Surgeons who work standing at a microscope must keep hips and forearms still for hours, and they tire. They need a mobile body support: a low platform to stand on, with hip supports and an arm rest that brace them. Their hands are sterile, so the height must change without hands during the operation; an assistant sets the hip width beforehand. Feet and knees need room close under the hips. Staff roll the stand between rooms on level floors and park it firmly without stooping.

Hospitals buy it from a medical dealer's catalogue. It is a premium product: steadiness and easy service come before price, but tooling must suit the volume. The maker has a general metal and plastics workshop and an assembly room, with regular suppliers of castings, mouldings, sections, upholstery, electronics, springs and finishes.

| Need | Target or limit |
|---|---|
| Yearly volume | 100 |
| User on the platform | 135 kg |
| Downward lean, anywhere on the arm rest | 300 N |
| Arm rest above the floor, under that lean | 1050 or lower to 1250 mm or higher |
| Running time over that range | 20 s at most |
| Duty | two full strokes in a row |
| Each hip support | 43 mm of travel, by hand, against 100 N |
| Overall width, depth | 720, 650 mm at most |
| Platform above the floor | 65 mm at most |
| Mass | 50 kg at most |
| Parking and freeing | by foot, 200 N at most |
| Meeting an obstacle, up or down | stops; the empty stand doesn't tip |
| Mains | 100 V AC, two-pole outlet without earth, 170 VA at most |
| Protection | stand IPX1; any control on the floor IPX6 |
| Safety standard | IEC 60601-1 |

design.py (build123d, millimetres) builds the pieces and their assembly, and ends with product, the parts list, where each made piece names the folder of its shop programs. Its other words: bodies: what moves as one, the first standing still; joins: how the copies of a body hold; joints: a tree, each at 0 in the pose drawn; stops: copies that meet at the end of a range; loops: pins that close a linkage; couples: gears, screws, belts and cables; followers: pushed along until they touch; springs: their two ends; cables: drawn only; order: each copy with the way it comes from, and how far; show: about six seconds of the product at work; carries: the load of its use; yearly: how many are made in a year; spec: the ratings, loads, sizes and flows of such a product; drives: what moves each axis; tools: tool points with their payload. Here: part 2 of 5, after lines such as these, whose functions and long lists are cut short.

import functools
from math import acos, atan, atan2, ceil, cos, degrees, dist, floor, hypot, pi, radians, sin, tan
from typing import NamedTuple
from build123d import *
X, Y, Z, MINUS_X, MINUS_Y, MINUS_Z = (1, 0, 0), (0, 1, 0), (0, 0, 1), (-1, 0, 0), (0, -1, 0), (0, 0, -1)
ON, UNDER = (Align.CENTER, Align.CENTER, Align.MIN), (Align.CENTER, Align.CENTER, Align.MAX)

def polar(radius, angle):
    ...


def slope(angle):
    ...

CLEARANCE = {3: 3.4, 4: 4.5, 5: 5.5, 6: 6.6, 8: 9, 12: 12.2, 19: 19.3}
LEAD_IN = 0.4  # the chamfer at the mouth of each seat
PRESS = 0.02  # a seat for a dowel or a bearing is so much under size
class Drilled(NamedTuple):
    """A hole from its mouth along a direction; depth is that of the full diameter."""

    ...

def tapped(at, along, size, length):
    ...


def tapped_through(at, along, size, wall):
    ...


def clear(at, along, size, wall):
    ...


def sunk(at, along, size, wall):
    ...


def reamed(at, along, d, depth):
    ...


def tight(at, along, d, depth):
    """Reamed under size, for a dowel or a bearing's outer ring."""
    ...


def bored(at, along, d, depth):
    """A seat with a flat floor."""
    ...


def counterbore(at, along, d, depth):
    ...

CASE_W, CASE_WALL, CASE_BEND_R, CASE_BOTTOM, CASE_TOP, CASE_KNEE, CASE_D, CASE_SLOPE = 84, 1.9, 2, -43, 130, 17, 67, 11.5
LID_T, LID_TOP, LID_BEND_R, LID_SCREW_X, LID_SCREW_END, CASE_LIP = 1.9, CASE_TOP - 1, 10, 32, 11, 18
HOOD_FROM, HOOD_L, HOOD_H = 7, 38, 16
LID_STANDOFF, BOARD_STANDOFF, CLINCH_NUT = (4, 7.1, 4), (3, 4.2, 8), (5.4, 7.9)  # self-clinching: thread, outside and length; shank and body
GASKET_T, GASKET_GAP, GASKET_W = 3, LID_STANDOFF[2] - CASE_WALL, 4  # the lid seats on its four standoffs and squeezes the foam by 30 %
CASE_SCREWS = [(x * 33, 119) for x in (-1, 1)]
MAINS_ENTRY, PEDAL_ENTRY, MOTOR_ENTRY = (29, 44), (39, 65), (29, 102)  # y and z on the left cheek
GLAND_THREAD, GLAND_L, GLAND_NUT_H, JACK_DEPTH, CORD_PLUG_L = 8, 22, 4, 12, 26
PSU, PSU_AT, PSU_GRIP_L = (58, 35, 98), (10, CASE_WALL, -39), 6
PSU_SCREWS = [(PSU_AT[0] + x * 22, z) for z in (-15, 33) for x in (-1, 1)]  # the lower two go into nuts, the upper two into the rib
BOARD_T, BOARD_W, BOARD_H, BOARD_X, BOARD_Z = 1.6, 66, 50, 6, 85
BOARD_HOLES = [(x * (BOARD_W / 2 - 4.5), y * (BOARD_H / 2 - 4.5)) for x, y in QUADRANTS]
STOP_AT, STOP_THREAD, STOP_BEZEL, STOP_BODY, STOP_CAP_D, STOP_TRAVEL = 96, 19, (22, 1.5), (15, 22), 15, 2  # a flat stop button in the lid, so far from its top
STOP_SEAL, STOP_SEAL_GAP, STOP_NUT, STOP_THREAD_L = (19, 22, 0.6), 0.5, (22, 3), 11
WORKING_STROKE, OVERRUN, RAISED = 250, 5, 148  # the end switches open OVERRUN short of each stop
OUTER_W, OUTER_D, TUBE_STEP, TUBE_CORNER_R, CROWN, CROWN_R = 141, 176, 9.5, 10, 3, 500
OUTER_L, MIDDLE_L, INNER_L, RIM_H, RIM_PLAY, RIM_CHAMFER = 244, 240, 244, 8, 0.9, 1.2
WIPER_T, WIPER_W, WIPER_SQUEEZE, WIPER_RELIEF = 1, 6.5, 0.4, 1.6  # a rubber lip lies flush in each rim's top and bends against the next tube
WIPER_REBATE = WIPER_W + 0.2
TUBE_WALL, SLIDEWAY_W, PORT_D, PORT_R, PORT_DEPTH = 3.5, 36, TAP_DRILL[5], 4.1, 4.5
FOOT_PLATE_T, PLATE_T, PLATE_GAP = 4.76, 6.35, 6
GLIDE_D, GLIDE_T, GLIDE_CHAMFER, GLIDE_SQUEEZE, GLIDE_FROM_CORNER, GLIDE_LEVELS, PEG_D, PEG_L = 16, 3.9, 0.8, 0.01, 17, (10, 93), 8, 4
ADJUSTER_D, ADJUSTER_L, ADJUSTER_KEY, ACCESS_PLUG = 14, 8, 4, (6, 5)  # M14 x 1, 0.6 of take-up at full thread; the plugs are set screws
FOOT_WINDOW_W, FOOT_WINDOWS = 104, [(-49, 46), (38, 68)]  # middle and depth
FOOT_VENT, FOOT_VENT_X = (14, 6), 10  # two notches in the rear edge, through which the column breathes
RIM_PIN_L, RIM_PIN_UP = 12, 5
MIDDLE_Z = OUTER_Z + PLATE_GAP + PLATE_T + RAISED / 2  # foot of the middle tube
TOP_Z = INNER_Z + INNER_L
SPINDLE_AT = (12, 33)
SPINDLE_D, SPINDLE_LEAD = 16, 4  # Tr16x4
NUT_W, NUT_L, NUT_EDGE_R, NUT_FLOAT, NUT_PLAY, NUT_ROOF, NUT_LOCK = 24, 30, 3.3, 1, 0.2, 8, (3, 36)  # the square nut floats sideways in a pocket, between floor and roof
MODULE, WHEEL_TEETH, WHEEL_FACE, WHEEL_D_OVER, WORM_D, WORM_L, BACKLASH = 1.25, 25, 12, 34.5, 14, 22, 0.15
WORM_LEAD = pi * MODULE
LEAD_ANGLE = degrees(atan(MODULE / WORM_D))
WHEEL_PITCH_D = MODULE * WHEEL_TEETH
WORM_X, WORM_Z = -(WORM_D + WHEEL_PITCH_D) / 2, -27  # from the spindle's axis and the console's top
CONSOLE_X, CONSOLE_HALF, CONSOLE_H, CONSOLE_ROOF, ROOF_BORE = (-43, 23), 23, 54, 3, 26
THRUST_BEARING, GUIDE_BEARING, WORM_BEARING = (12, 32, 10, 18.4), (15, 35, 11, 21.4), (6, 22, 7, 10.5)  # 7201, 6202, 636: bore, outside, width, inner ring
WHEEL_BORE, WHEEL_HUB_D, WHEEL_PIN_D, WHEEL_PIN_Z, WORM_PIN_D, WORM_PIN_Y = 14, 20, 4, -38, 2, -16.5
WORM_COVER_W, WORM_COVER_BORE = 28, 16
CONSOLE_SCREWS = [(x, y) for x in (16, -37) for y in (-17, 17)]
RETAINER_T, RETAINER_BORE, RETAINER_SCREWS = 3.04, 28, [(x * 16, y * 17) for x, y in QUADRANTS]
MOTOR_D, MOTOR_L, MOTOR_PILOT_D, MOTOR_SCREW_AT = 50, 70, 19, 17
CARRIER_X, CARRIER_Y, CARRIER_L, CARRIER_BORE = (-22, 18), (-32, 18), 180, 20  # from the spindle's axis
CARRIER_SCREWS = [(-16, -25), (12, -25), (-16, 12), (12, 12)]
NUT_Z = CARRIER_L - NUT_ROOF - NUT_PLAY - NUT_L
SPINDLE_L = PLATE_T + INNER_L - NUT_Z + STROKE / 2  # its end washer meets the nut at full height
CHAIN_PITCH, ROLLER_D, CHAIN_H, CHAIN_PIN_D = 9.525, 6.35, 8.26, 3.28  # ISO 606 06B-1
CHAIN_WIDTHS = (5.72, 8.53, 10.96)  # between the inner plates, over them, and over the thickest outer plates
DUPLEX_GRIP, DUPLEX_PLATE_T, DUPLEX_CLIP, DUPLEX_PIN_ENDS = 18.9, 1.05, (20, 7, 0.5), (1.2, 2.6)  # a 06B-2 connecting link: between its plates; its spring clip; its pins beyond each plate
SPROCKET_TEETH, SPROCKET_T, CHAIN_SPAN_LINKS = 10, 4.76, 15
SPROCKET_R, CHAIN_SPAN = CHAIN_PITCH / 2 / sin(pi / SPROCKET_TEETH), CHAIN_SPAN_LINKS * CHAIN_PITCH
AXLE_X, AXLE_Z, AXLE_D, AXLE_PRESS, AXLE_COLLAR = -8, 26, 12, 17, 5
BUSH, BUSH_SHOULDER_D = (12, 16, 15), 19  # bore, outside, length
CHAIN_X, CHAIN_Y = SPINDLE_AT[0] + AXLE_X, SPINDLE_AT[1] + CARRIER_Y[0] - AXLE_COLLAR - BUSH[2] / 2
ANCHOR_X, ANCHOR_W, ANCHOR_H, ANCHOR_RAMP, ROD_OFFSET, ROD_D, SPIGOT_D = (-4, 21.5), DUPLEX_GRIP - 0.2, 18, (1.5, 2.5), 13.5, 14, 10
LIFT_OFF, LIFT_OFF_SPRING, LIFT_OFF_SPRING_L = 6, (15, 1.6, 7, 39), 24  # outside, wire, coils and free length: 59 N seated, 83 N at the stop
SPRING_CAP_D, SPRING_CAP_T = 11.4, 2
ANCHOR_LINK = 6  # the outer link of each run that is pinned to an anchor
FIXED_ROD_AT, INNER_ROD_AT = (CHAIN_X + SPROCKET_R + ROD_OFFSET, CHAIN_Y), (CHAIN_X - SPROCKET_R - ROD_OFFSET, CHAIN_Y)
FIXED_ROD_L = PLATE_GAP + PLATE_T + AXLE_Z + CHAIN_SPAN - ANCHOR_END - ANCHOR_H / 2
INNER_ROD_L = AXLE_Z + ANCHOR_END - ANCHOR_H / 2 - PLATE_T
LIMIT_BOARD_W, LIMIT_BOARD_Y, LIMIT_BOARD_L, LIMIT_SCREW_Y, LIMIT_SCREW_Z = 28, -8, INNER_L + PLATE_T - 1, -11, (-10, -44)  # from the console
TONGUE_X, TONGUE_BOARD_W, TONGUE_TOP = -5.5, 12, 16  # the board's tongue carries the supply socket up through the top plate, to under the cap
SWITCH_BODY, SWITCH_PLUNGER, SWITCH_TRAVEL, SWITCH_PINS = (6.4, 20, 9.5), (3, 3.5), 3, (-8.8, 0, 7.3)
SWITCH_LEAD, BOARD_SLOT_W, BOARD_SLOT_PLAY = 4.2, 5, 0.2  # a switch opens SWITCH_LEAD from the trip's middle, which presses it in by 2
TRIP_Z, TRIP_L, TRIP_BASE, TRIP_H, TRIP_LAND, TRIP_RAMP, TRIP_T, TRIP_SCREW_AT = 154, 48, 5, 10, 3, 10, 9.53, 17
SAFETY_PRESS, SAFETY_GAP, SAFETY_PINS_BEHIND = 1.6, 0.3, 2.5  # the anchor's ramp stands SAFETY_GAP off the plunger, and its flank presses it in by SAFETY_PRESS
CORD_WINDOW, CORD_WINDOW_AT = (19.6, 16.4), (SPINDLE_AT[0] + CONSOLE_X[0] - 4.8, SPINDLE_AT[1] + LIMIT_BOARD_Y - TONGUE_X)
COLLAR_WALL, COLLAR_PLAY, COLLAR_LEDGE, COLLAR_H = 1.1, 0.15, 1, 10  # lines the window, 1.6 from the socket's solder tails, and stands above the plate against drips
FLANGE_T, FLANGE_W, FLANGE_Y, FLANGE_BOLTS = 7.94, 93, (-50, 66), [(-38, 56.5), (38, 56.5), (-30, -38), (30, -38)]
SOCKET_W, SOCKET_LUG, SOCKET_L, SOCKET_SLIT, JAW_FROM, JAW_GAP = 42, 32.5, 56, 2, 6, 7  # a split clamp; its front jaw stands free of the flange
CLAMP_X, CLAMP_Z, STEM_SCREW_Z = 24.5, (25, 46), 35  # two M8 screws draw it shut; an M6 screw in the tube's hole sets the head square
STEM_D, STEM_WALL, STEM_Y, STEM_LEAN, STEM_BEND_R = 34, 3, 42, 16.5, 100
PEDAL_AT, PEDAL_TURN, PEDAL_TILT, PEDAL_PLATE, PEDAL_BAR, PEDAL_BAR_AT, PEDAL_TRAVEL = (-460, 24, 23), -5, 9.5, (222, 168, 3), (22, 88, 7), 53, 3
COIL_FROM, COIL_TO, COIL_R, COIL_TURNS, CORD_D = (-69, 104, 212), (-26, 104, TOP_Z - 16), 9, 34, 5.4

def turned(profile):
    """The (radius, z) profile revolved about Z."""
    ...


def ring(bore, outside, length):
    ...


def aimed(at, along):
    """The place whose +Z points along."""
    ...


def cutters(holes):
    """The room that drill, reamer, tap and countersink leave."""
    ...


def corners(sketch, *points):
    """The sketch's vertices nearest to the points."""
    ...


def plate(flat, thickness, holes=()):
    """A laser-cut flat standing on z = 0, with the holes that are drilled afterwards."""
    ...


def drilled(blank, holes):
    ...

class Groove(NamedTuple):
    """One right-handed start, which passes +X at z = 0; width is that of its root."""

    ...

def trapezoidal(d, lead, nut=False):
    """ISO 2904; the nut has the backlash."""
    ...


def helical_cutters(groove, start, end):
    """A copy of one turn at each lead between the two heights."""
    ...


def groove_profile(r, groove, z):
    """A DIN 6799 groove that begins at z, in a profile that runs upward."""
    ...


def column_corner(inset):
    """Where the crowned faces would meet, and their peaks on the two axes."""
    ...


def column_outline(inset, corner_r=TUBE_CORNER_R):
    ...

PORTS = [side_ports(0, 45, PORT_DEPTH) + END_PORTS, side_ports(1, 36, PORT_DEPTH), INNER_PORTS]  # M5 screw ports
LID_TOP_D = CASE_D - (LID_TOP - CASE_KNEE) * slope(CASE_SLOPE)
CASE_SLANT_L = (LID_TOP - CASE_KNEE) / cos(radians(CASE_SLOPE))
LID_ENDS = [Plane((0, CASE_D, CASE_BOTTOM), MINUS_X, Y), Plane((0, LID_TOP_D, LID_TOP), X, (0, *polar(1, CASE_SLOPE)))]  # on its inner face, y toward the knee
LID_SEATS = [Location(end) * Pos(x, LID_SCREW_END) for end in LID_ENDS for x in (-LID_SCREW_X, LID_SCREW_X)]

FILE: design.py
STOP_SEAT = Location(LID_ENDS[1]) * Pos(0, STOP_AT)
BOARD = Pos(BOARD_X, BOARD_STANDOFF[2], BOARD_Z) * Rot(0, 0, 180) * Rot(90, 0, 0)  # the parts' side faces the lid
BOARD_SEATS = [(BOARD_X - x, BOARD_Z + y) for x, y in BOARD_HOLES]
CASE_BACK_HOLES = [(BOARD_STANDOFF[1], BOARD_SEATS), (CLINCH_NUT[0], CASE_SCREWS + PSU_SCREWS[:2]), (CLEARANCE[4], PSU_SCREWS[2:])]
CASE_ENTRIES = [clear((-CASE_W / 2, y, z), X, 12, CASE_WALL) for y, z in (MAINS_ENTRY, PEDAL_ENTRY, MOTOR_ENTRY)]


def lid_line(out):
    """Foot, knee and top of the lid's side view, so far outside its inner face."""
    y, z = polar(out, CASE_SLOPE)
    return [(CASE_D + out, CASE_BOTTOM), (CASE_D + out, CASE_KNEE + out * slope(CASE_SLOPE / 2)), (LID_TOP_D + y, LID_TOP + z)]


def case_corners(inset):
    knee, bottom, top = lid_line(-GASKET_GAP - inset)[1], CASE_BOTTOM + inset, CASE_TOP - inset
    return [(inset, bottom), (knee[0], bottom), knee, (knee[0] - (top - knee[1]) * slope(CASE_SLOPE), top), (inset, top)]


def case_side(inset=0):
    points = case_corners(inset)
    with BuildSketch() as side:
        Polygon(*points, align=None)
        fillet(corners(side, *points[:2], *points[3:]), CASE_BEND_R + CASE_WALL - inset)
        fillet(corners(side, points[2]), LID_BEND_R - GASKET_GAP - inset)
    return side.sketch


def make_supply_case():
    """Back, floor and top in one band, with a lip at each end for the lid."""
    low, high = ([tuple(end.from_local_coords((0, CASE_LIP, out)))[1:] for out in (-10, 20)] for end in LID_ENDS)
    with BuildPart() as part:
        with BuildSketch(Plane.YZ):
            add(case_side())
            add(case_side(CASE_WALL), mode=Mode.SUBTRACT)
            Polygon(*low, *high[::-1], align=None, mode=Mode.SUBTRACT)
        extrude(amount=CASE_W / 2 - CASE_WALL, both=True)
        with BuildSketch(Plane.XZ):
            for d, places in CASE_BACK_HOLES:
                with Locations(*places):
                    Circle(d / 2)
        extrude(amount=-CASE_WALL, mode=Mode.SUBTRACT)
        with Locations(*LID_SEATS):
            Cylinder(LID_STANDOFF[1] / 2, LID_STANDOFF[2] + 1, align=UNDER, mode=Mode.SUBTRACT)
    return part.part


def left_cheek_flat():
    with BuildSketch() as flat:
        add(case_side())
        with Locations(*(entry.at[1:] for entry in CASE_ENTRIES)):
            Circle(CLEARANCE[12] / 2, mode=Mode.SUBTRACT)
    return flat.sketch


def make_left_cheek():
    return plate(left_cheek_flat(), CASE_WALL)


def make_right_cheek():
    return plate(case_side(), CASE_WALL)


def make_case_hood():
    """Sheds drips clear of the lid's joint and the sockets."""
    with BuildPart() as part:
        with BuildSketch(Plane.XZ) as section:
            with Locations((0, CASE_WALL)):
                Rectangle(CASE_W + 2 * (CASE_BEND_R + CASE_WALL), HOOD_H, align=(Align.CENTER, Align.MAX))
            fillet(section.vertices().group_by(Axis.Y)[-1], CASE_BEND_R + CASE_WALL)
            RectangleRounded(CASE_W + 2 * CASE_BEND_R, 2 * HOOD_H, CASE_BEND_R, align=(Align.CENTER, Align.MAX), mode=Mode.SUBTRACT)
        extrude(amount=-HOOD_L)
    return part.part


def bent_sheet(inner, outer):
    """What lies between two distances from the lid's inner face."""
    with BuildPart() as sheet:
        with BuildSketch(Plane.YZ) as side:
            Polygon(*lid_line(outer), *lid_line(inner)[::-1], align=None)
            for out in (outer, inner):
                fillet(corners(side, lid_line(out)[1]), LID_BEND_R + out)
        extrude(amount=CASE_W / 2, both=True)
    return sheet.part


def make_supply_lid():
    with BuildPart() as part:
        add(bent_sheet(0, LID_T))
        with Locations(*LID_SEATS):
            Cylinder(CLEARANCE[4] / 2, LID_T, align=ON, mode=Mode.SUBTRACT)
        with Locations(STOP_SEAT):
            Cylinder(CLEARANCE[STOP_THREAD] / 2, LID_T, align=ON, mode=Mode.SUBTRACT)
    return part.part


STOP_TERMINALS = [(x, -STOP_BODY[0] / 2, 4 - STOP_BODY[1]) for x in (-3, 3)]


def make_stop_switch():
    """Its bezel stands on z = 0."""
    bezel, cap, neck, body = STOP_BEZEL[0] / 2, STOP_CAP_D / 2 + 0.05, STOP_THREAD / 2, STOP_BODY[0] / 2
    floor_z = -2 - STOP_TRAVEL
    with BuildPart() as part:
        add(turned([(0, floor_z), (cap, floor_z), (cap, STOP_BEZEL[1]), (bezel - 1, STOP_BEZEL[1]), (bezel, 0.5), (bezel, 0), (neck, 0), (neck, -STOP_THREAD_L), (0, -STOP_THREAD_L)]))
        with Locations((0, 0, -STOP_THREAD_L)):
            Box(2 * body - 4, 2 * body, STOP_BODY[1] - STOP_THREAD_L, align=UNDER)
    return part.part


def make_stop_button():
    with BuildPart() as part:
        with Locations((0, 0, -2)):
            Cylinder(STOP_CAP_D / 2, 2 + STOP_BEZEL[1] + STOP_TRAVEL, align=ON)
        fillet(part.edges().sort_by(Axis.Z)[-1], 1)
    return part.part


def gasket_openings(reach):
    """From one end of the gasket inward: the holes for two standoffs, and the window beyond the lip."""
    with BuildSketch() as openings:
        with Locations((0, CASE_LIP)):
            Rectangle(CASE_W - 2 * GASKET_W, reach - CASE_LIP, align=(Align.CENTER, Align.MIN))
        with Locations((-LID_SCREW_X, LID_SCREW_END), (LID_SCREW_X, LID_SCREW_END)):
            Circle(LID_STANDOFF[1] / 2 + 0.2)
    return openings.sketch


def make_lid_gasket():
    """At its free thickness."""
    with BuildPart() as part:
        add(bent_sheet(-GASKET_T, 0))
        for end, length in zip(LID_ENDS, (CASE_KNEE - CASE_BOTTOM, CASE_SLANT_L)):
            extrude(end * gasket_openings(length + 2), amount=3 * GASKET_T, both=True, mode=Mode.SUBTRACT)
    return part.part


def make_control_board():
    with BuildPart() as part:
        with BuildSketch():
            Rectangle(BOARD_W, BOARD_H)
            with Locations(*BOARD_HOLES):
                Circle(1.6, mode=Mode.SUBTRACT)
        extrude(amount=BOARD_T)
    return part.part


PSU_GRIP = (PSU_AT[0] - PSU[0] / 2 - PSU_GRIP_L, *MAINS_ENTRY)
PSU_OUTLETS = [(x, PSU_AT[1] + PSU[1] - 8, PSU_AT[2] + PSU[2]) for x in (-10, -6)]


def make_power_supply():
    """The mains cord runs in its sheath straight from the gland into this unit's cord grip."""
    with BuildPart() as part:
        with Locations(PSU_AT):
            Box(*PSU, align=(Align.CENTER, Align.MIN, Align.MIN))
        fillet(part.edges().filter_by(Axis.Y), 3)
        with Locations(aimed(PSU_GRIP, X)):
            Cylinder(6, PSU_GRIP_L, align=ON)
        with Locations(*(aimed((x, PSU_AT[1], z), Y) for x, z in PSU_SCREWS)):
            Cylinder(CLEARANCE[4] / 2, PSU[1], align=ON, mode=Mode.SUBTRACT)
    return part.part


def make_panel_socket():
    return turned([(0, -JACK_DEPTH), (4.5, -JACK_DEPTH), (4.5, -GLAND_THREAD), (6, -GLAND_THREAD), (6, 0), (8.5, 0), (8.5, 3), (5.5, 3), (5.5, 11), (0, 11)])


def make_pedal_plug():
    return turned([(5.5, 3), (8.5, 3), (8.5, 16), (6.5, 18), (6, 28), (3.2, 46), (0, 46), (0, 11), (5.5, 11)])


def make_cord_plug():
    bore = CORD_D / 2 + 0.1
    return turned([(5.5, 3), (8, 3), (8, 15), (6.5, 16.5), (5, CORD_PLUG_L), (bore, CORD_PLUG_L), (bore, CORD_PLUG_L - 6), (0, CORD_PLUG_L - 6), (0, 11), (5.5, 11)])


def make_mains_plug():
    """JIS C 8303 two-pole plug, lying on the floor."""
    with BuildPart() as part:
        Box(30, 22, 15, align=ON)
        fillet(part.edges(), 3)
        with Locations((15, -6.35, 7.5), (15, 6.35, 7.5)):
            Box(17, 1.5, 6.3, align=(Align.MIN, Align.CENTER, Align.CENTER))
    return part.part


# ==== Foot switch; its pieces lie in the plane of its tread plate
PEDAL = Pos(*PEDAL_AT) * Rot(0, 0, PEDAL_TURN)
PEDAL_TREAD = PEDAL * Rot(PEDAL_TILT, 0, 0)
PEDAL_BARS = [(x * PEDAL_BAR_AT - 6, 0) for x in (-1, 1)]


def make_pedal_base():
    with BuildPart() as part:
        with Locations((0, 0, -PEDAL_AT[2])):
            Box(PEDAL_PLATE[0] - 10, PEDAL_PLATE[1] - 24, 2 * PEDAL_AT[2], align=ON)
        fillet(part.edges().filter_by(Axis.Z), 10)
        with Locations(Rot(PEDAL_TILT, 0, 0)):
            Box(2 * PEDAL_PLATE[0], 2 * PEDAL_PLATE[1], 60, align=ON, mode=Mode.SUBTRACT)
            with Locations(*PEDAL_BARS):
                Box(PEDAL_BAR[0] + 0.2, PEDAL_BAR[1] + 0.2, 4 + PEDAL_TRAVEL, align=UNDER, mode=Mode.SUBTRACT)
    return part.part


def make_pedal_plate():
    with BuildPart() as part:
        with BuildSketch():
            RectangleRounded(*PEDAL_PLATE[:2], 5)
            with Locations(*PEDAL_BARS):
                RectangleRounded(PEDAL_BAR[0] - 1.8, PEDAL_BAR[1] - 1.8, 3.1, mode=Mode.SUBTRACT)
        extrude(amount=PEDAL_PLATE[2])
    return part.part


def make_pedal_bar():
    with BuildPart() as part:
        with BuildSketch():
            RectangleRounded(PEDAL_BAR[0] - 2, PEDAL_BAR[1] - 2, 3)
        extrude(amount=PEDAL_BAR[2] + 1)
        fillet(part.edges().group_by(Axis.Z)[-1], 2)
        Box(*PEDAL_BAR[:2], 4, align=UNDER)
    return part.part


# ==== Column tubes, plates, rims and glides
TUBE_LENGTHS = (OUTER_L, MIDDLE_L, INNER_L)
SLIDEWAY_T = TUBE_STEP - GLIDE_T + GLIDE_SQUEEZE
STAGE_TOPS = [foot + (OVERRUN + WORKING_STROKE) / 2 for foot in (PLATE_GAP + PLATE_T, PLATE_T)]  # the next tube's foot at full height


@functools.cache
def tube_section(stage):
    """Thin crowned walls with screw ports; the corners thicken into slideways for the next stage's glides."""
    inset = stage * TUBE_STEP
    x, y, peak_x, peak_y = column_corner(inset)
    with BuildSketch() as room:
        add(column_outline(inset + TUBE_WALL, TUBE_CORNER_R - TUBE_WALL))
        if stage < 2:
            with BuildSketch(mode=Mode.INTERSECT):
                Rectangle(2 * OUTER_W, 2 * (y - SLIDEWAY_W))
                Rectangle(2 * (x - SLIDEWAY_W), 2 * OUTER_D)
                add(column_outline(inset + SLIDEWAY_T, TUBE_CORNER_R - SLIDEWAY_T))
        for port in PORTS[stage]:
            outward = (180 * (port[0] < 0)) if peak_x - abs(port[0]) < peak_y - abs(port[1]) else (90 if port[1] > 0 else 270)
            with Locations(Pos(*port) * Rot(0, 0, outward) * Pos(5, 0)):
                SlotCenterToCenter(10, 2 * PORT_R, mode=Mode.SUBTRACT)
    with BuildSketch() as section:
        add(column_outline(inset))
        add(room.sketch, mode=Mode.SUBTRACT)
        with Locations(*PORTS[stage]):
            Circle(PORT_D / 2, mode=Mode.SUBTRACT)
    return section.sketch


def glide_seats(stage, side):
    """Place and inward direction of the glides beside each corner: side 1 is the front and right, and -1 the rear and left."""
    x, y, _, _ = column_corner(stage * TUBE_STEP)
    (along, rise), (square, lean) = polar(GLIDE_FROM_CORNER, CROWN), polar(1, CROWN)
    flanks = [(Vector(side * (x + rise), k * (y - along)), Vector(-side * square, -k * lean)) for k in (-1, 1)]
    ends = [(Vector(k * (x - along), side * (y + rise)), Vector(-k * lean, -side * square)) for k in (-1, 1)]
    return [(at + Vector(0, 0, z), inward) for z in GLIDE_LEVELS for at, inward in flanks + ends]


def glide_holes(stage):
    return [reamed(tuple(at), tuple(inward), PEG_D, TUBE_WALL + 0.7) for at, inward in glide_seats(stage, -1)]


def adjuster_holes(stage):
    return [tapped_through(tuple(at), tuple(inward), ADJUSTER_D, SLIDEWAY_T if stage < 2 else TUBE_WALL) for at, inward in glide_seats(stage, 1)]


def access_holes(stage):
    """In line with the next stage's adjusters at full height."""
    return [tapped_through(tuple(at - inward * TUBE_STEP + Vector(0, 0, STAGE_TOPS[stage])), tuple(inward), ACCESS_PLUG[0], SLIDEWAY_T) for at, inward in glide_seats(stage + 1, 1)]


def tube_holes(stage):
    holes = [tapped((x, y, 0), Z, 5, 20 if stage == 0 else 17) for x, y in PORTS[stage]]
    if stage > 0:
        holes += glide_holes(stage) + adjuster_holes(stage)
    if stage < 2:
        return holes + access_holes(stage)
    return holes + [tapped((x, y, INNER_L), MINUS_Z, 5, 17) for x, y in PORTS[stage]]


def column_tube(stage):
    return plate(tube_section(stage), TUBE_LENGTHS[stage], tube_holes(stage))


def make_outer_tube():
    return column_tube(0)


def make_middle_tube():
    return column_tube(1)


def make_inner_tube():
    return column_tube(2)


PEG_R = PEG_D / 2 + 0.045
GLIDE_PROFILE = [(0, -PEG_L), (PEG_R - 0.4, -PEG_L), (PEG_R, 0.4 - PEG_L), (PEG_R, 0), (GLIDE_D / 2, 0), (GLIDE_D / 2, GLIDE_T - GLIDE_CHAMFER), (GLIDE_D / 2 - GLIDE_CHAMFER, GLIDE_T), (0, GLIDE_T)]


def make_glide():
    """Its chamfer leads the next tube on."""
    return turned(GLIDE_PROFILE)


ADJUSTER_OUTSIDE = [(ADJUSTER_D / 2 - 0.7, 0), (ADJUSTER_D / 2, -0.7), (ADJUSTER_D / 2, 0.7 - ADJUSTER_L), (ADJUSTER_D / 2 - 0.7, -ADJUSTER_L)]


def make_glide_adjuster():
    """Its running face lies at z = 0."""
    with BuildPart() as part:
        add(turned([(0, 0), *ADJUSTER_OUTSIDE, (0, -ADJUSTER_L)]))
        with BuildSketch():
            RegularPolygon(ADJUSTER_KEY / 2 + 0.03, 6, major_radius=False)
        extrude(amount=-ADJUSTER_L, mode=Mode.SUBTRACT)
    return part.part


def round_next_tube(stage, gap):
    return column_outline((stage + 1) * TUBE_STEP - gap, TUBE_CORNER_R + gap)


def wiper_flat(stage):
    with BuildSketch() as flat:
        add(round_next_tube(stage, WIPER_W))
        add(round_next_tube(stage, -WIPER_SQUEEZE), mode=Mode.SUBTRACT)
    return flat.sketch


def make_outer_wiper():
    return plate(wiper_flat(0), WIPER_T)


def make_middle_wiper():
    return plate(wiper_flat(1), WIPER_T)


def rim_holes(stage):
    return [Drilled((x, y, 0), Z, PORT_D, RIM_PIN_UP + 0.3, flat=True) for x, y in PORTS[stage][:4]]


def rim(stage):
    """Lies flat on the tube's end, pinned to its screw ports, and carries the wiper."""
    with BuildPart() as part:
        extrude(column_outline(stage * TUBE_STEP), amount=RIM_H)
        chamfer(part.edges().group_by(Axis.Z)[-1], RIM_CHAMFER)
        extrude(round_next_tube(stage, RIM_PLAY), amount=RIM_H, mode=Mode.SUBTRACT)
        extrude(Pos(0, 0, RIM_H - WIPER_T) * round_next_tube(stage, WIPER_REBATE), amount=WIPER_T, mode=Mode.SUBTRACT)
        chamfer(part.faces().filter_by(Axis.Z).sort_by(Axis.Z)[-2].inner_wires()[0].edges(), WIPER_RELIEF)
    return drilled(part.part, rim_holes(stage))


def make_outer_rim():
    return rim(0)


def make_middle_rim():
    return rim(1)


def at_spindle(x, y):
    return SPINDLE_AT[0] + x, SPINDLE_AT[1] + y


FIXED_ROD_HOLE = sunk((*FIXED_ROD_AT, 0), Z, 6, FOOT_PLATE_T)
FOOT_PLATE_HOLES = [*(clear((x, y, 0), Z, 5, FOOT_PLATE_T) for x, y in PORTS[0]), FIXED_ROD_HOLE]


def foot_plate_flat():
    """A frame with a bridge for the fixed rod; the pedestal closes the windows."""
    with BuildSketch() as flat:
        add(column_outline(0))
        for y, depth in FOOT_WINDOWS:
            with Locations((0, y)):
                RectangleRounded(FOOT_WINDOW_W, depth, 8, mode=Mode.SUBTRACT)
        with Locations((-FOOT_VENT_X, -OUTER_D / 2), (FOOT_VENT_X, -OUTER_D / 2)):
            RectangleRounded(FOOT_VENT[0], 2 * FOOT_VENT[1], 2.5, mode=Mode.SUBTRACT)
    return flat.sketch


def make_foot_plate():
    return plate(foot_plate_flat(), FOOT_PLATE_T, FOOT_PLATE_HOLES)


MIDDLE_TUBE_SCREWS = [clear((x, y, 0), Z, 5, PLATE_T) for x, y in PORTS[1]]
CARRIER_PLATE_HOLES = [sunk((*at_spindle(x, y), 0), Z, 5, PLATE_T) for x, y in CARRIER_SCREWS]


def middle_plate_flat():
    with BuildSketch() as flat:
        add(column_outline(TUBE_STEP))
        with Locations(FIXED_ROD_AT):
            Circle(ROD_D / 2 + 1, mode=Mode.SUBTRACT)
        with Locations(*PORTS[2]):  # the driver reaches the inner plate's screws through these
            Circle(6.5, mode=Mode.SUBTRACT)
        with Locations((0, -44)):  # the column breathes here
            RectangleRounded(56, 40, 8, mode=Mode.SUBTRACT)
    return flat.sketch


def make_middle_plate():
    return plate(middle_plate_flat(), PLATE_T, MIDDLE_TUBE_SCREWS + CARRIER_PLATE_HOLES)


INNER_TUBE_SCREWS = [sunk((x, y, 0), Z, 5, PLATE_T) for x, y in PORTS[2]]
INNER_ROD_HOLE = sunk((*INNER_ROD_AT, 0), Z, 6, PLATE_T)


def inner_plate_flat():
    left, right = INNER_ROD_AT[0] + ROD_D / 2 + 1.5, FIXED_ROD_AT[0] - ROD_OFFSET + ANCHOR_X[1] + 1.5
    front, side = at_spindle(CARRIER_X[1] + 1.5, CARRIER_Y[1] + 1.5)[::-1]
    trip, rear = at_spindle(CARRIER_X[0] - TRIP_H - 1.5, 0)[0], CHAIN_Y - 15
    with BuildSketch() as flat:
        add(column_outline(2 * TUBE_STEP))
        with BuildSketch(mode=Mode.SUBTRACT) as window:  # carrier, chain and fixed anchor pass through
            Polygon((left, rear), (right, rear), (right, 2), (side, 2), (side, front), (trip, front), (trip, 2), (left, 2), align=None)
            fillet(window.vertices(), 1.5)
        with Locations(at_spindle(CONSOLE_X[0] - BOARD_T - BOARD_SLOT_PLAY, LIMIT_BOARD_Y)):  # backs the limit board's foot against the trip
            Rectangle(BOARD_SLOT_W, LIMIT_BOARD_W + 3 * BOARD_SLOT_PLAY, align=(Align.MIN, Align.CENTER), mode=Mode.SUBTRACT)
    return flat.sketch


def make_inner_plate():
    return plate(inner_plate_flat(), PLATE_T, [*INNER_TUBE_SCREWS, INNER_ROD_HOLE])


TOP_TUBE_SCREWS = [sunk((x, y, PLATE_T), MINUS_Z, 5, PLATE_T) for x, y in PORTS[2]]
TOP_CONSOLE_SCREWS = [sunk((*at_spindle(x, y), PLATE_T), MINUS_Z, 5, PLATE_T) for x, y in CONSOLE_SCREWS]
TOP_FLANGE_THREADS = [tapped_through((x, y, PLATE_T), MINUS_Z, 6, PLATE_T) for x, y in FLANGE_BOLTS]


def cord_window(grow):
    with BuildSketch() as window:
        with Locations(CORD_WINDOW_AT):
            RectangleRounded(CORD_WINDOW[0] + 2 * grow, CORD_WINDOW[1] + 2 * grow, 2.5 + grow)
    return window.sketch


def make_window_collar():
    """Bedded in sealant in the top plate."""
    with BuildPart() as part:
        extrude(cord_window(-COLLAR_PLAY), amount=PLATE_T)
        extrude(Pos(0, 0, PLATE_T) * cord_window(COLLAR_LEDGE), amount=COLLAR_H)
        extrude(cord_window(-COLLAR_PLAY - COLLAR_WALL), amount=PLATE_T + COLLAR_H, mode=Mode.SUBTRACT)
    return part.part


def top_plate_flat():
    with BuildSketch() as flat:
        add(column_outline(2 * TUBE_STEP))
        add(cord_window(0), mode=Mode.SUBTRACT)
    return flat.sketch


def make_top_plate():
    return plate(top_plate_flat(), PLATE_T, TOP_TUBE_SCREWS + TOP_CONSOLE_SCREWS + TOP_FLANGE_THREADS)


# ==== Motor, worm gear and spindle; the origin is on the spindle's axis at the console's top
DRIVE = Pos(*SPINDLE_AT, TOP_Z)
WORM_AXIS = Pos(WORM_X, 0, WORM_Z) * Rot(-90, 0, 0)  # +Z runs from the motor to the worm's bearing
THRUST_Z, GUIDE_TOP = -CONSOLE_ROOF - THRUST_BEARING[2], GUIDE_BEARING[2] - CONSOLE_H
CONSOLE_TOP_HOLES = [tapped((x, y, 0), MINUS_Z, 5, 11.5) for x, y in CONSOLE_SCREWS]
CONSOLE_UNDER_HOLES = [tapped((x, y, -CONSOLE_H), Z, 4, 8.5) for x, y in RETAINER_SCREWS]
MOTOR_HOLES = [clear((WORM_X, CONSOLE_HALF, WORM_Z + z), MINUS_Y, 4, 2 * CONSOLE_HALF) for z in (-MOTOR_SCREW_AT, MOTOR_SCREW_AT)]
WORM_BORE = reamed((WORM_X, CONSOLE_HALF, WORM_Z), MINUS_Y, MOTOR_PILOT_D, 2 * CONSOLE_HALF + 2)._replace(sink=0)
WORM_SEAT = bored(WORM_BORE.at, MINUS_Y, WORM_BEARING[1] - PRESS, WORM_BEARING[2])
LIMIT_BOARD_THREADS = [tapped((CONSOLE_X[0], LIMIT_SCREW_Y, z), X, 3, 7.5) for z in LIMIT_SCREW_Z]
CONSOLE_BORES = [bored((0, 0, -CONSOLE_H), Z, GUIDE_BEARING[1] - PRESS, CONSOLE_H + THRUST_Z), bored((0, 0, THRUST_Z), Z, THRUST_BEARING[1] - PRESS, THRUST_BEARING[2]),
                 counterbore((0, 0, -CONSOLE_ROOF), Z, ROOF_BORE, CONSOLE_ROOF + 1)]


def make_console():
    with BuildPart() as part:
        with Locations((CONSOLE_X[0], 0, 0)):
            Box(CONSOLE_X[1] - CONSOLE_X[0], 2 * CONSOLE_HALF, CONSOLE_H, align=(Align.MIN, Align.CENTER, Align.MAX))
        add(cutters([*CONSOLE_BORES, *CONSOLE_TOP_HOLES, *CONSOLE_UNDER_HOLES, *MOTOR_HOLES, WORM_BORE, WORM_SEAT, *LIMIT_BOARD_THREADS]), mode=Mode.SUBTRACT)
    return part.part


def retainer_flat():
    with BuildSketch() as flat:
        RectangleRounded(2 * CONSOLE_HALF - 2, 2 * CONSOLE_HALF, 4)
        Circle(RETAINER_BORE / 2, mode=Mode.SUBTRACT)
        with Locations(*RETAINER_SCREWS):
            Circle(CLEARANCE[4] / 2, mode=Mode.SUBTRACT)
    return flat.sketch


def make_bearing_retainer():
    return plate(retainer_flat(), RETAINER_T)


def worm_cover_flat():
    with BuildSketch() as flat:
        RectangleRounded(WORM_COVER_W, 2 * MOTOR_SCREW_AT + 12, 8)
        Circle(WORM_COVER_BORE / 2, mode=Mode.SUBTRACT)
        with Locations((0, -MOTOR_SCREW_AT), (0, MOTOR_SCREW_AT)):
            Circle(CLEARANCE[4] / 2, mode=Mode.SUBTRACT)
    return flat.sketch


def make_worm_cover():
    """Takes the worm's thrust in lifting; in lowering, a clip on the shaft draws the bearing against its shoulder."""
    return plate(worm_cover_flat(), RETAINER_T)


MOTOR_TABS = [(-5, 19), (5, 19)]


def make_motor_stator():
    with BuildPart() as part:
        with Locations((0, 0, -CONSOLE_HALF)):
            Cylinder(MOTOR_D / 2, MOTOR_L, align=UNDER)
            chamfer(part.edges().sort_by(Axis.Z)[0], 2)
            Cylinder(MOTOR_PILOT_D / 2 - 0.02, 2, align=ON)
            chamfer(part.edges().sort_by(Axis.Z)[-1], 0.5)
            with Locations((0, -MOTOR_SCREW_AT), (0, MOTOR_SCREW_AT)):
                Cylinder(2, 6.5, align=UNDER, mode=Mode.SUBTRACT)
        add(turned([(0, 2 - CONSOLE_HALF), (3.03, 2 - CONSOLE_HALF), (3.03, -8 - CONSOLE_HALF), (17, -8 - CONSOLE_HALF), (17, 6 - CONSOLE_HALF - MOTOR_L), (0, 6 - CONSOLE_HALF - MOTOR_L)]), mode=Mode.SUBTRACT)
        with Locations(*((x, MOTOR_D / 2 - 1, 12 - CONSOLE_HALF - MOTOR_L) for x, _ in MOTOR_TABS)):
            Box(0.8, 6, 4.8, align=(Align.CENTER, Align.MIN, Align.CENTER))
    return part.part


def make_motor_rotor():
    r, back, tip = WORM_BEARING[0] / 2, 6.1 - CONSOLE_HALF - MOTOR_L, CONSOLE_HALF + 2.5
    with BuildPart() as part:
        add(turned([(0, back), (16.6, back), (16.6, -8.1 - CONSOLE_HALF), (r, -8.1 - CONSOLE_HALF), *groove_profile(r, 5, CONSOLE_HALF), (r, tip - 0.4), (r - 0.4, tip), (0, tip)]))
        with Locations(aimed((0, 0, WORM_PIN_Y), X)):
            Cylinder(WORM_PIN_D / 2, 2 * WORM_D, mode=Mode.SUBTRACT)
    return part.part


WORM_TIP_R, WORM_ROOT_R, WORM_NECK_R, WORM_END = WORM_D / 2 + MODULE, WORM_D / 2 - 1.25 * MODULE, 5.25, CONSOLE_HALF - WORM_BEARING[2]
WORM_GROOVE = Groove(2 * WORM_TIP_R, 2 * WORM_ROOT_R, WORM_LEAD, 40, WORM_LEAD / 2 - 2.5 * MODULE * slope(20))

WORM_OUTSIDE = [(WORM_NECK_R, 3 - CONSOLE_HALF), (WORM_NECK_R, -WORM_L / 2), (WORM_TIP_R, 1.5 - WORM_L / 2), (WORM_TIP_R, WORM_L / 2 - 1.5), (4.75, WORM_L / 2 + 2), (4.75, WORM_END)]
WORM_HOLES = [Drilled((WORM_NECK_R, 0, WORM_PIN_Y), MINUS_X, WORM_PIN_D, 2 * WORM_NECK_R + 2)]


def make_worm():
    with BuildPart() as part:
        add(Rot(0, 0, 45) * turned([(WORM_BEARING[0] / 2, WORM_OUTSIDE[0][1]), *WORM_OUTSIDE, (WORM_BEARING[0] / 2, WORM_END)]))
        add(helical_cutters(WORM_GROOVE, -WORM_L / 2, WORM_L / 2 + 2), mode=Mode.SUBTRACT)
        add(cutters(WORM_HOLES), mode=Mode.SUBTRACT)
    return part.part


WHEEL_TIP_R, WHEEL_ROOT_R = WHEEL_D_OVER / 2, WHEEL_PITCH_D / 2 - 1.25 * MODULE
WHEEL_FROM = WORM_Z - WHEEL_FACE / 2
WHEEL_HOLES = [reamed((0, WHEEL_HUB_D / 2, WHEEL_PIN_Z), MINUS_Y, WHEEL_PIN_D, WHEEL_HUB_D + 2)]


def wheel_outline():
    """Involute teeth, one of them on -X."""
    pressure = radians(20)
    base_r = WHEEL_PITCH_D / 2 * cos(pressure)
    involute = lambda angle: tan(angle) - angle
    half = lambda r: degrees(pi / 2 / WHEEL_TEETH - BACKLASH / WHEEL_PITCH_D + involute(pressure) - involute(acos(min(base_r / r, 1))))
    radii = [base_r + (WHEEL_TIP_R - base_r) * k / 4 for k in range(5)]
    with BuildSketch() as outline:
        with BuildLine():
            for tooth in range(WHEEL_TEETH):
                middle = 180 + 360 * tooth / WHEEL_TEETH
                for side in (-1, 1):
                    Line(polar(WHEEL_ROOT_R, middle + side * half(base_r)), polar(base_r, middle + side * half(base_r)))
                    Spline(*(polar(r, middle + side * half(r)) for r in radii))
                Line(polar(WHEEL_TIP_R, middle - half(WHEEL_TIP_R)), polar(WHEEL_TIP_R, middle + half(WHEEL_TIP_R)))
                Line(polar(WHEEL_ROOT_R, middle + half(base_r)), polar(WHEEL_ROOT_R, middle + 360 / WHEEL_TEETH - half(base_r)))
        make_face()
    return outline.sketch.face()


def make_worm_wheel():
    """Throated: tips and roots wrap the worm."""
    twist = degrees(WHEEL_FACE * slope(LEAD_ANGLE) / (WHEEL_PITCH_D / 2))
    start = Pos(0, 0, WHEEL_FROM) * Rot(0, 0, -twist / 2) * wheel_outline()
    hub = WHEEL_HUB_D / 2
    with BuildPart() as part:
        add(Solid.extrude_linear_with_rotation(start, (0, 0, WHEEL_FROM), (0, 0, WHEEL_FACE), twist))
        with BuildSketch(Plane.XZ):
            with Locations((0, WORM_Z)):
                Rectangle(WHEEL_TIP_R - 0.5, WHEEL_FACE, align=(Align.MIN, Align.CENTER))
            with Locations((-WORM_X, WORM_Z)):
                Circle(WORM_TIP_R + 0.2 * MODULE, mode=Mode.SUBTRACT)
        revolve(axis=Axis.Z)
        with Locations((0, 0, WORM_Z)):
            Torus(-WORM_X, WORM_D / 2 - MODULE, mode=Mode.SUBTRACT)
        add(turned([(0, GUIDE_TOP), (hub, GUIDE_TOP), (hub, THRUST_Z - 1), (hub - 1, THRUST_Z), (0, THRUST_Z)]))
        Cylinder(WHEEL_BORE / 2, CONSOLE_H, align=UNDER, mode=Mode.SUBTRACT)
        add(cutters(WHEEL_HOLES), mode=Mode.SUBTRACT)
    return part.part


SPINDLE_COLLAR = -CONSOLE_H - 4
SPINDLE_THREAD_FROM = SPINDLE_COLLAR - 9
SPINDLE_ROOT_R = (SPINDLE_D - SPINDLE_LEAD) / 2 - 0.3
SPINDLE_RUN_OUT = SPINDLE_D / 2 - SPINDLE_ROOT_R  # a 45 degree chamfer into the relief, so that the last turn has no feather edge
SPINDLE_HEAD = [(THRUST_BEARING[0] / 2 - 0.5, -CONSOLE_ROOF - 0.5), (THRUST_BEARING[0] / 2, -CONSOLE_ROOF - 1), (THRUST_BEARING[0] / 2, THRUST_Z), (WHEEL_BORE / 2 - 0.5, THRUST_Z), (WHEEL_BORE / 2 - 0.01, THRUST_Z - 0.5),
                (WHEEL_BORE / 2 - 0.01, GUIDE_TOP), (GUIDE_BEARING[0] / 2, GUIDE_TOP - 0.9), (GUIDE_BEARING[0] / 2, -CONSOLE_H), (10, -CONSOLE_H), (10, SPINDLE_COLLAR)]
SPINDLE_SHANK = [(SPINDLE_ROOT_R, SPINDLE_COLLAR), (SPINDLE_ROOT_R, SPINDLE_THREAD_FROM), (SPINDLE_D / 2, SPINDLE_THREAD_FROM - SPINDLE_RUN_OUT), (SPINDLE_D / 2, 2 - SPINDLE_L), (SPINDLE_D / 2 - 2, -SPINDLE_L)]
SPINDLE_END_THREAD = tapped((0, 0, -SPINDLE_L), Z, 6, 13)
SPINDLE_HOLES = [tight((0, WHEEL_BORE / 2, WHEEL_PIN_Z), MINUS_Y, WHEEL_PIN_D, WHEEL_BORE + 2)]


def make_spindle():
    with BuildPart() as part:
        add(Rot(0, 0, 45) * turned([(0, SPINDLE_HEAD[0][1]), *SPINDLE_HEAD, *SPINDLE_SHANK, (0, -SPINDLE_L)]))
        add(helical_cutters(trapezoidal(SPINDLE_D, SPINDLE_LEAD), -SPINDLE_L, SPINDLE_THREAD_FROM), mode=Mode.SUBTRACT)
        add(cutters([SPINDLE_END_THREAD, *SPINDLE_HOLES]), mode=Mode.SUBTRACT)
    return part.part


NUT_GROOVE = trapezoidal(SPINDLE_D, SPINDLE_LEAD, nut=True)
NUT_MOUTH = [(NUT_GROOVE.root_d / 2 + 0.2, 0), (NUT_GROOVE.crest_d / 2, 1.4)]


def nut_side():
    with BuildSketch() as side:
        RectangleRounded(NUT_W, NUT_L, NUT_EDGE_R, align=(Align.CENTER, Align.MIN))
    return Plane.XZ * side.sketch


def make_spindle_nut():
    with BuildPart() as part:
        extrude(nut_side(), amount=NUT_W / 2, both=True)
        add(Rot(0, 0, 45) * turned([(0, 0), *NUT_MOUTH, *((r, NUT_L - z) for r, z in NUT_MOUTH[::-1]), (0, NUT_L)]), mode=Mode.SUBTRACT)
        add(helical_cutters(NUT_GROOVE, 0, NUT_L), mode=Mode.SUBTRACT)
    return part.part


# ==== Chain carrier on the middle stage: one run is tied to the foot plate, the other to the inner stage
CARRIER = Pos(*SPINDLE_AT, MIDDLE_Z)
CHAIN = Pos(CHAIN_X, CHAIN_Y, MIDDLE_Z + AXLE_Z) * Rot(90, 0, 0)  # +Y up, +Z along the axles
CARRIER_FOOT_HOLES = [tapped((x, y, 0), Z, 5, 12.5) for x, y in CARRIER_SCREWS]
AXLE_SEATS = [bored((AXLE_X, CARRIER_Y[0], AXLE_Z + z), Y, AXLE_D, AXLE_PRESS + 0.5) for z in (0, CHAIN_SPAN)]
POCKET_DEPTH = CARRIER_Y[1] + NUT_W / 2 + NUT_FLOAT
NUT_LOCK_HOLE = Drilled((CARRIER_X[1], NUT_W / 2 + NUT_FLOAT + NUT_LOCK[0] / 2, NUT_Z + NUT_L / 2), MINUS_X, NUT_LOCK[0], CARRIER_X[1] - CARRIER_X[0] + 2)
TRIP_THREADS = [tapped((CARRIER_X[0], LIMIT_BOARD_Y, TRIP_Z + z), X, 3, 6.5) for z in (-TRIP_SCREW_AT, TRIP_SCREW_AT)]


def nut_pocket():
    with BuildSketch() as pocket:
        with Locations((0, NUT_Z)):
            RectangleRounded(NUT_W + 2 * NUT_FLOAT, NUT_L + NUT_PLAY, NUT_EDGE_R, align=(Align.CENTER, Align.MIN))
    return Plane.XZ.offset(-CARRIER_Y[1]) * pocket.sketch


def make_carrier():
    with BuildPart() as part:
        with Locations((CARRIER_X[0], CARRIER_Y[0], 0)):
            Box(CARRIER_X[1] - CARRIER_X[0], CARRIER_Y[1] - CARRIER_Y[0], CARRIER_L, align=Align.MIN)
        extrude(nut_pocket(), amount=POCKET_DEPTH, dir=MINUS_Y, mode=Mode.SUBTRACT)
        chamfer(part.faces().sort_by(Axis.Y)[-1].inner_wires()[0].edges(), LEAD_IN)
        Cylinder(CARRIER_BORE / 2, CARRIER_L, align=ON, mode=Mode.SUBTRACT)
        add(cutters([*CARRIER_FOOT_HOLES, *AXLE_SEATS, NUT_LOCK_HOLE, *TRIP_THREADS]), mode=Mode.SUBTRACT)
    return part.part


AXLE_RUN_R, AXLE_CLIP_Z = AXLE_D / 2 - 0.025, AXLE_COLLAR + BUSH[2] + 0.15
AXLE_PROFILE = [(0, -AXLE_PRESS), (AXLE_D / 2 - 0.3, -AXLE_PRESS), (AXLE_D / 2 + 0.02, 0.8 - AXLE_PRESS), (AXLE_D / 2 + 0.02, 0), (BUSH[1] / 2, 0), (BUSH[1] / 2, AXLE_COLLAR), (AXLE_RUN_R, AXLE_COLLAR),
                *groove_profile(AXLE_RUN_R, 9, AXLE_CLIP_Z), (AXLE_RUN_R, AXLE_CLIP_Z + 2.5), (AXLE_RUN_R - 0.5, AXLE_CLIP_Z + 3), (0, AXLE_CLIP_Z + 3)]


def make_sprocket_axle():
    return turned(AXLE_PROFILE)


BUSH_SHOULDER = (BUSH[2] - SPROCKET_T) / 2  # sets the chain's line
BUSH_OUTSIDE = [(BUSH_SHOULDER_D / 2, 0), (BUSH_SHOULDER_D / 2, BUSH_SHOULDER), (BUSH[1] / 2 + 0.025, BUSH_SHOULDER), (BUSH[1] / 2 + 0.025, BUSH[2] - 0.5), (BUSH[1] / 2 - 0.3, BUSH[2])]
SPROCKET_HOLES = [reamed((0, 0, 0), Z, BUSH[1], SPROCKET_T + 2)]


def make_sprocket_bush():
    return turned([(BUSH[0] / 2, 0), *BUSH_OUTSIDE, (BUSH[0] / 2, BUSH[2])])


def sprocket_flat():
    """A seat for each roller, with flanks that open by 30 degrees."""
    seat, flare = ROLLER_D / 2 + 0.1, 30
    with BuildSketch() as flat:
        Circle(SPROCKET_R + 2.4)
        with PolarLocations(SPROCKET_R, SPROCKET_TEETH):
            Circle(seat, mode=Mode.SUBTRACT)
            x, y = polar(seat, 90 + flare)
            Polygon((x, -y), (x + 8, -y - 8 * slope(flare)), (x + 8, y + 8 * slope(flare)), (x, y), align=None, mode=Mode.SUBTRACT)
    return flat.sketch


def make_sprocket():
    return plate(sprocket_flat(), SPROCKET_T, SPROCKET_HOLES)


def chain_pins():
    half = SPROCKET_TEETH // 2
    run = [(SPROCKET_R, k * CHAIN_PITCH) for k in range(CHAIN_SPAN_LINKS)]
    wrap = [(polar(SPROCKET_R, 180 * k / half)[0], CHAIN_SPAN + polar(SPROCKET_R, 180 * k / half)[1]) for k in range(half)]
    return run + wrap + [(-x, CHAIN_SPAN - y) for x, y in run + wrap]


def make_chain():
    pins = chain_pins()
    links = [Pos((a[0] + b[0]) / 2, (a[1] + b[1]) / 2) * Rot(0, 0, degrees(atan2(b[1] - a[1], b[0] - a[0]))) for a, b in zip(pins, pins[1:] + pins[:1])]
    anchored = [pin for k, pin in enumerate(pins) if k % (len(pins) // 2) in (ANCHOR_LINK, ANCHOR_LINK + 1)]
    with BuildPart() as part:
        for outer, (inside, outside) in enumerate(zip(CHAIN_WIDTHS, CHAIN_WIDTHS[1:])):
            with BuildSketch(Plane.XY.offset(inside / 2), Plane.XY.offset(-outside / 2)):
                with Locations(*links[(ANCHOR_LINK + 1 - outer) % 2::2]):
                    SlotCenterToCenter(CHAIN_PITCH, CHAIN_H - 0.4 * outer)
            extrude(amount=(outside - inside) / 2)
        with Locations(*pins):
            Cylinder(ROLLER_D / 2, CHAIN_WIDTHS[0])
        with Locations(*anchored):
            Cylinder(CHAIN_PIN_D / 2 + 0.02, CHAIN_WIDTHS[2], mode=Mode.SUBTRACT)
    return part.part


# A duplex connecting link ties each anchor to the chain: its two centre plates are the chain's outer link, and the fork fills the rest of its pins
DUPLEX_PINS = [(0, y * CHAIN_PITCH / 2) for y in (-1, 1)]
DUPLEX_GROOVE_D, DUPLEX_CLIP_Z = 2.6, DUPLEX_GRIP / 2 + DUPLEX_PLATE_T


def duplex_plate(hole_d):
    with BuildSketch() as flat:
        SlotCenterToCenter(CHAIN_PITCH, CHAIN_H - 0.4, rotation=90)
        with Locations(*DUPLEX_PINS):
            Circle(hole_d / 2, mode=Mode.SUBTRACT)
    return flat.sketch


def make_anchor_link():
    """The pins are riveted in their plate, and grooved for the clip."""
    r, groove, (head, tip) = CHAIN_PIN_D / 2, DUPLEX_GROOVE_D / 2, (DUPLEX_CLIP_Z + end for end in DUPLEX_PIN_ENDS)
    shoulder = DUPLEX_CLIP_Z + DUPLEX_CLIP[2] + 0.05
    pin = turned([(0, -head), (r, -head), (r, DUPLEX_CLIP_Z), (groove, DUPLEX_CLIP_Z), (groove, shoulder), (r, shoulder), (r, tip - 0.6), (groove, tip), (0, tip)])
    with BuildPart() as part:
        extrude(Pos(0, 0, -DUPLEX_CLIP_Z) * duplex_plate(CHAIN_PIN_D), amount=DUPLEX_PLATE_T, dir=Z)
        with Locations(*DUPLEX_PINS):
            add(pin)
    return part.part


def make_anchor_cover():
    return plate(duplex_plate(CHAIN_PIN_D + 0.04), DUPLEX_PLATE_T)


def make_anchor_clip():
    """A hairpin that springs into both grooves."""
    length, width, thickness = DUPLEX_CLIP
    with BuildPart() as part:
        with BuildSketch():
            SlotOverall(length, width, rotation=90)
            with Locations(*DUPLEX_PINS):
                Circle(DUPLEX_GROOVE_D / 2, mode=Mode.SUBTRACT)
            with Locations(DUPLEX_PINS[1]):
                Rectangle(0.85 * DUPLEX_GROOVE_D, length, align=(Align.CENTER, Align.MAX), mode=Mode.SUBTRACT)
            SlotOverall(CHAIN_PITCH - DUPLEX_GROOVE_D - 1.4, CHAIN_PIN_D + 0.2, rotation=90, mode=Mode.SUBTRACT)
        extrude(amount=thickness)
    return part.part


ANCHOR_SLOT_W, ANCHOR_SLOT_X = CHAIN_WIDTHS[2] + 0.24, CHAIN_H / 2 + 0.5
ANCHOR_ROD_HOLE = reamed((ROD_OFFSET, 0, -ANCHOR_H / 2), Z, SPIGOT_D, ANCHOR_H + 2)
ANCHOR_PIN_HOLES = [Drilled((0, -ANCHOR_W / 2, z), Y, round(CHAIN_PIN_D + 0.1, 1), ANCHOR_W + 2) for _, z in DUPLEX_PINS]


def anchor_section():
    x, y = ANCHOR_W / 2, ANCHOR_H / 2
    with BuildSketch() as section:
        Polygon((0, 0), (x, 0), (x, y - ANCHOR_RAMP[1]), (x - ANCHOR_RAMP[0], y), (0, y), align=None)
        mirror(about=Plane.YZ)
        mirror(about=Plane.XZ)
    return Plane.YZ.offset(ANCHOR_X[0]) * section.sketch


def make_chain_anchor():
    """A fork over an outer link."""
    with BuildPart() as part:
        extrude(anchor_section(), amount=ANCHOR_X[1] - ANCHOR_X[0], dir=X)
        with Locations((ANCHOR_SLOT_X, 0, 0)):
            Box(ANCHOR_W, ANCHOR_SLOT_W, ANCHOR_H, align=(Align.MAX, Align.CENTER, Align.CENTER), mode=Mode.SUBTRACT)
        chamfer(part.edges().filter_by(Axis.Z).group_by(Axis.X)[0].sort_by(Axis.Y)[1:3], LEAD_IN)
        add(cutters([ANCHOR_ROD_HOLE, *ANCHOR_PIN_HOLES]), mode=Mode.SUBTRACT)
    return part.part


def rod_profile(shoulder, end):
    """From the spigot's end to the foot."""
    r = SPIGOT_D / 2 - 0.025
    return [(r - LEAD_IN, end), (r, end - LEAD_IN), (r, shoulder), (ROD_D / 2, shoulder), (ROD_D / 2, 0)]


FIXED_ROD_END, INNER_ROD_END = FIXED_ROD_L + ANCHOR_H - 0.5, INNER_ROD_L + ANCHOR_H + LIFT_OFF
FIXED_ROD_THREADS = [tapped((0, 0, 0), Z, 6, 14), tapped((0, 0, FIXED_ROD_END), MINUS_Z, 6, 12)]
INNER_ROD_THREADS = [tapped((0, 0, 0), Z, 6, 11.5), tapped((0, 0, INNER_ROD_END), MINUS_Z, 6, 12)]


def make_fixed_rod():
    return drilled(turned([(0, FIXED_ROD_END), *rod_profile(FIXED_ROD_L, FIXED_ROD_END), (0, 0)]), FIXED_ROD_THREADS)


def make_inner_rod():
    return drilled(turned([(0, INNER_ROD_END), *rod_profile(INNER_ROD_L, INNER_ROD_END), (0, 0)]), INNER_ROD_THREADS)


SPRING_CAP_L = LIFT_OFF_SPRING_L - LIFT_OFF + SPRING_CAP_T
SPRING_CAP_OUTSIDE = [(SPRING_CAP_D / 2, 0), (SPRING_CAP_D / 2, SPRING_CAP_L - SPRING_CAP_T), (LIFT_OFF_SPRING[0] / 2, SPRING_CAP_L - SPRING_CAP_T), (LIFT_OFF_SPRING[0] / 2, SPRING_CAP_L)]


def make_spring_cap():
    """Seats the spring, and its end stops the anchor."""
    return turned([(CLEARANCE[6] / 2, 0), *SPRING_CAP_OUTSIDE, (CLEARANCE[6] / 2, SPRING_CAP_L)])


def make_anchor_spring():
    outside, wire, _, _ = LIFT_OFF_SPRING
    return ring(outside - 2 * wire, outside, LIFT_OFF_SPRING_L)


# ==== End switches on a long board that hangs from the console; the board's y runs up from the console's top
LIMIT = DRIVE * Location(Plane(origin=(CONSOLE_X[0], LIMIT_BOARD_Y, 0), x_dir=MINUS_Y, z_dir=MINUS_X))
LIMIT_HOLES = [(LIMIT_BOARD_Y - LIMIT_SCREW_Y, z) for z in LIMIT_SCREW_Z]
TRIP_LOW_Y = TRIP_Z - PLATE_T - INNER_L - OVERRUN / 2  # the trip strip stands here at the lowest working height
SWITCHES_Y = (TRIP_LOW_Y + SWITCH_LEAD, TRIP_LOW_Y - WORKING_STROKE / 2 - SWITCH_LEAD)
# The safety switch lies on its side on a lobe of the board, its plunger just over the inner anchor's chamfer
SAFETY_X = SPINDLE_AT[1] + LIMIT_BOARD_Y - (CHAIN_Y + ANCHOR_W / 2 - SAFETY_PRESS) - SWITCH_PLUNGER[1] - SWITCH_BODY[2]  # of its back
SAFETY_RISE = ((SWITCH_PLUNGER[0] / 2 + SAFETY_GAP) * dist((0, 0), ANCHOR_RAMP) + (SAFETY_PRESS - SWITCH_PLUNGER[0] / 2) * ANCHOR_RAMP[1]) / ANCHOR_RAMP[0]  # of the plunger's axis over the ramp's foot
SAFETY_Y = INNER_ROD_L + ANCHOR_H - ANCHOR_RAMP[1] + SAFETY_RISE - INNER_L
TRIP_HOLES = [sunk((x, TRIP_BASE, TRIP_T / 2), MINUS_Y, 3, TRIP_BASE) for x in (-TRIP_SCREW_AT, TRIP_SCREW_AT)]


def make_limit_board():
    with BuildPart() as part:
        with BuildSketch() as outline:
            with Locations((0, -1)):
                Rectangle(LIMIT_BOARD_W, LIMIT_BOARD_L - 1, align=(Align.CENTER, Align.MAX))
            with Locations((TONGUE_X, -1)):
                Rectangle(TONGUE_BOARD_W, TONGUE_TOP + 1, align=(Align.CENTER, Align.MIN))
            with Locations((0, SAFETY_Y)):
                Rectangle(SAFETY_X + SWITCH_BODY[2], SWITCH_BODY[1] + 4, align=(Align.MIN, Align.CENTER))
            fillet(corners(outline, *(point for k in (-1, 1) for point in ((TONGUE_X + k * TONGUE_BOARD_W / 2, -1), (LIMIT_BOARD_W / 2, SAFETY_Y + k * (SWITCH_BODY[1] / 2 + 2))))), 1)
            with Locations(*LIMIT_HOLES):
                Circle(1.6, mode=Mode.SUBTRACT)
        extrude(amount=BOARD_T)
    return part.part


def make_end_switch():
    with BuildPart() as part:
        Box(*SWITCH_BODY, align=ON)
        with Locations((0, 0, SWITCH_BODY[2])):
            Cylinder(SWITCH_PLUNGER[0] / 2 + 0.03, 3 + SWITCH_TRAVEL, align=UNDER, mode=Mode.SUBTRACT)
    return part.part


def make_switch_plunger():
    d, height = SWITCH_PLUNGER
    with BuildPart() as part:
        with Locations((0, 0, SWITCH_BODY[2] - 3)):
            Cylinder(d / 2, height + 3, align=ON)
        fillet(part.edges().sort_by(Axis.Z)[-1], d / 2 - 0.1)
    return part.part


def trip_flat():
    right = [(TRIP_L / 2, 0), (TRIP_L / 2, TRIP_BASE), (TRIP_LAND / 2 + TRIP_RAMP, TRIP_BASE), (TRIP_LAND / 2, TRIP_H)]
    with BuildSketch() as flat:
        Polygon(*right, *((-x, y) for x, y in right[::-1]), align=None)
    return flat.sketch


def make_trip_strip():
    return plate(trip_flat(), TRIP_T, TRIP_HOLES)


# ==== Flange, socket, tube and cap, from the top of the inner tube
TOP = Pos(0, 0, TOP_Z)
STEM = Pos(0, STEM_Y, TOP_Z + PLATE_T)


def flange_flat():
    with BuildSketch() as flat:
        with Locations((0, FLANGE_Y[0])):
            RectangleRounded(FLANGE_W, FLANGE_Y[1] - FLANGE_Y[0], 9, align=(Align.CENTER, Align.MIN))
        with Locations((CORD_WINDOW_AT[0] - CORD_WINDOW[0] / 2, CORD_WINDOW_AT[1])):
            RectangleRounded(2 * CORD_WINDOW[0] + 4, CORD_WINDOW[1] + 4, 4, mode=Mode.SUBTRACT)
        with Locations((0, STEM_Y)):
            Circle(STEM_D / 2 + 0.5, mode=Mode.SUBTRACT)
        with Locations(*FLANGE_BOLTS):
            Circle(CLEARANCE[6] / 2, mode=Mode.SUBTRACT)
    return flat.sketch


def make_flange():
    return plate(flange_flat(), FLANGE_T)


SOCKET_BORE = bored((0, 0, SOCKET_L), MINUS_Z, STEM_D + 0.1, SOCKET_L - FLANGE_T + 1)
CLAMP_HOLES = [Drilled((CLAMP_X, SOCKET_W / 2, z), MINUS_Y, CLEARANCE[8], SOCKET_W / 2) for z in CLAMP_Z]
CLAMP_THREADS = [tapped_through(hole.at, MINUS_Y, 8, SOCKET_W) for hole in CLAMP_HOLES]
STEM_THREAD = tapped_through((0, SOCKET_W / 2, STEM_SCREW_Z), MINUS_Y, 6, (SOCKET_W - STEM_D) / 2)


def socket_outline():
    with BuildSketch() as outline:
        with Locations((-SOCKET_W / 2, 0)):
            Rectangle(SOCKET_W / 2 + SOCKET_LUG, SOCKET_W, align=(Align.MIN, Align.CENTER))
        fillet(outline.vertices().group_by(Axis.X)[-1], 1)
        fillet(outline.vertices().group_by(Axis.X)[0], 15)
    return Pos(0, 0, SOCKET_L) * outline.sketch
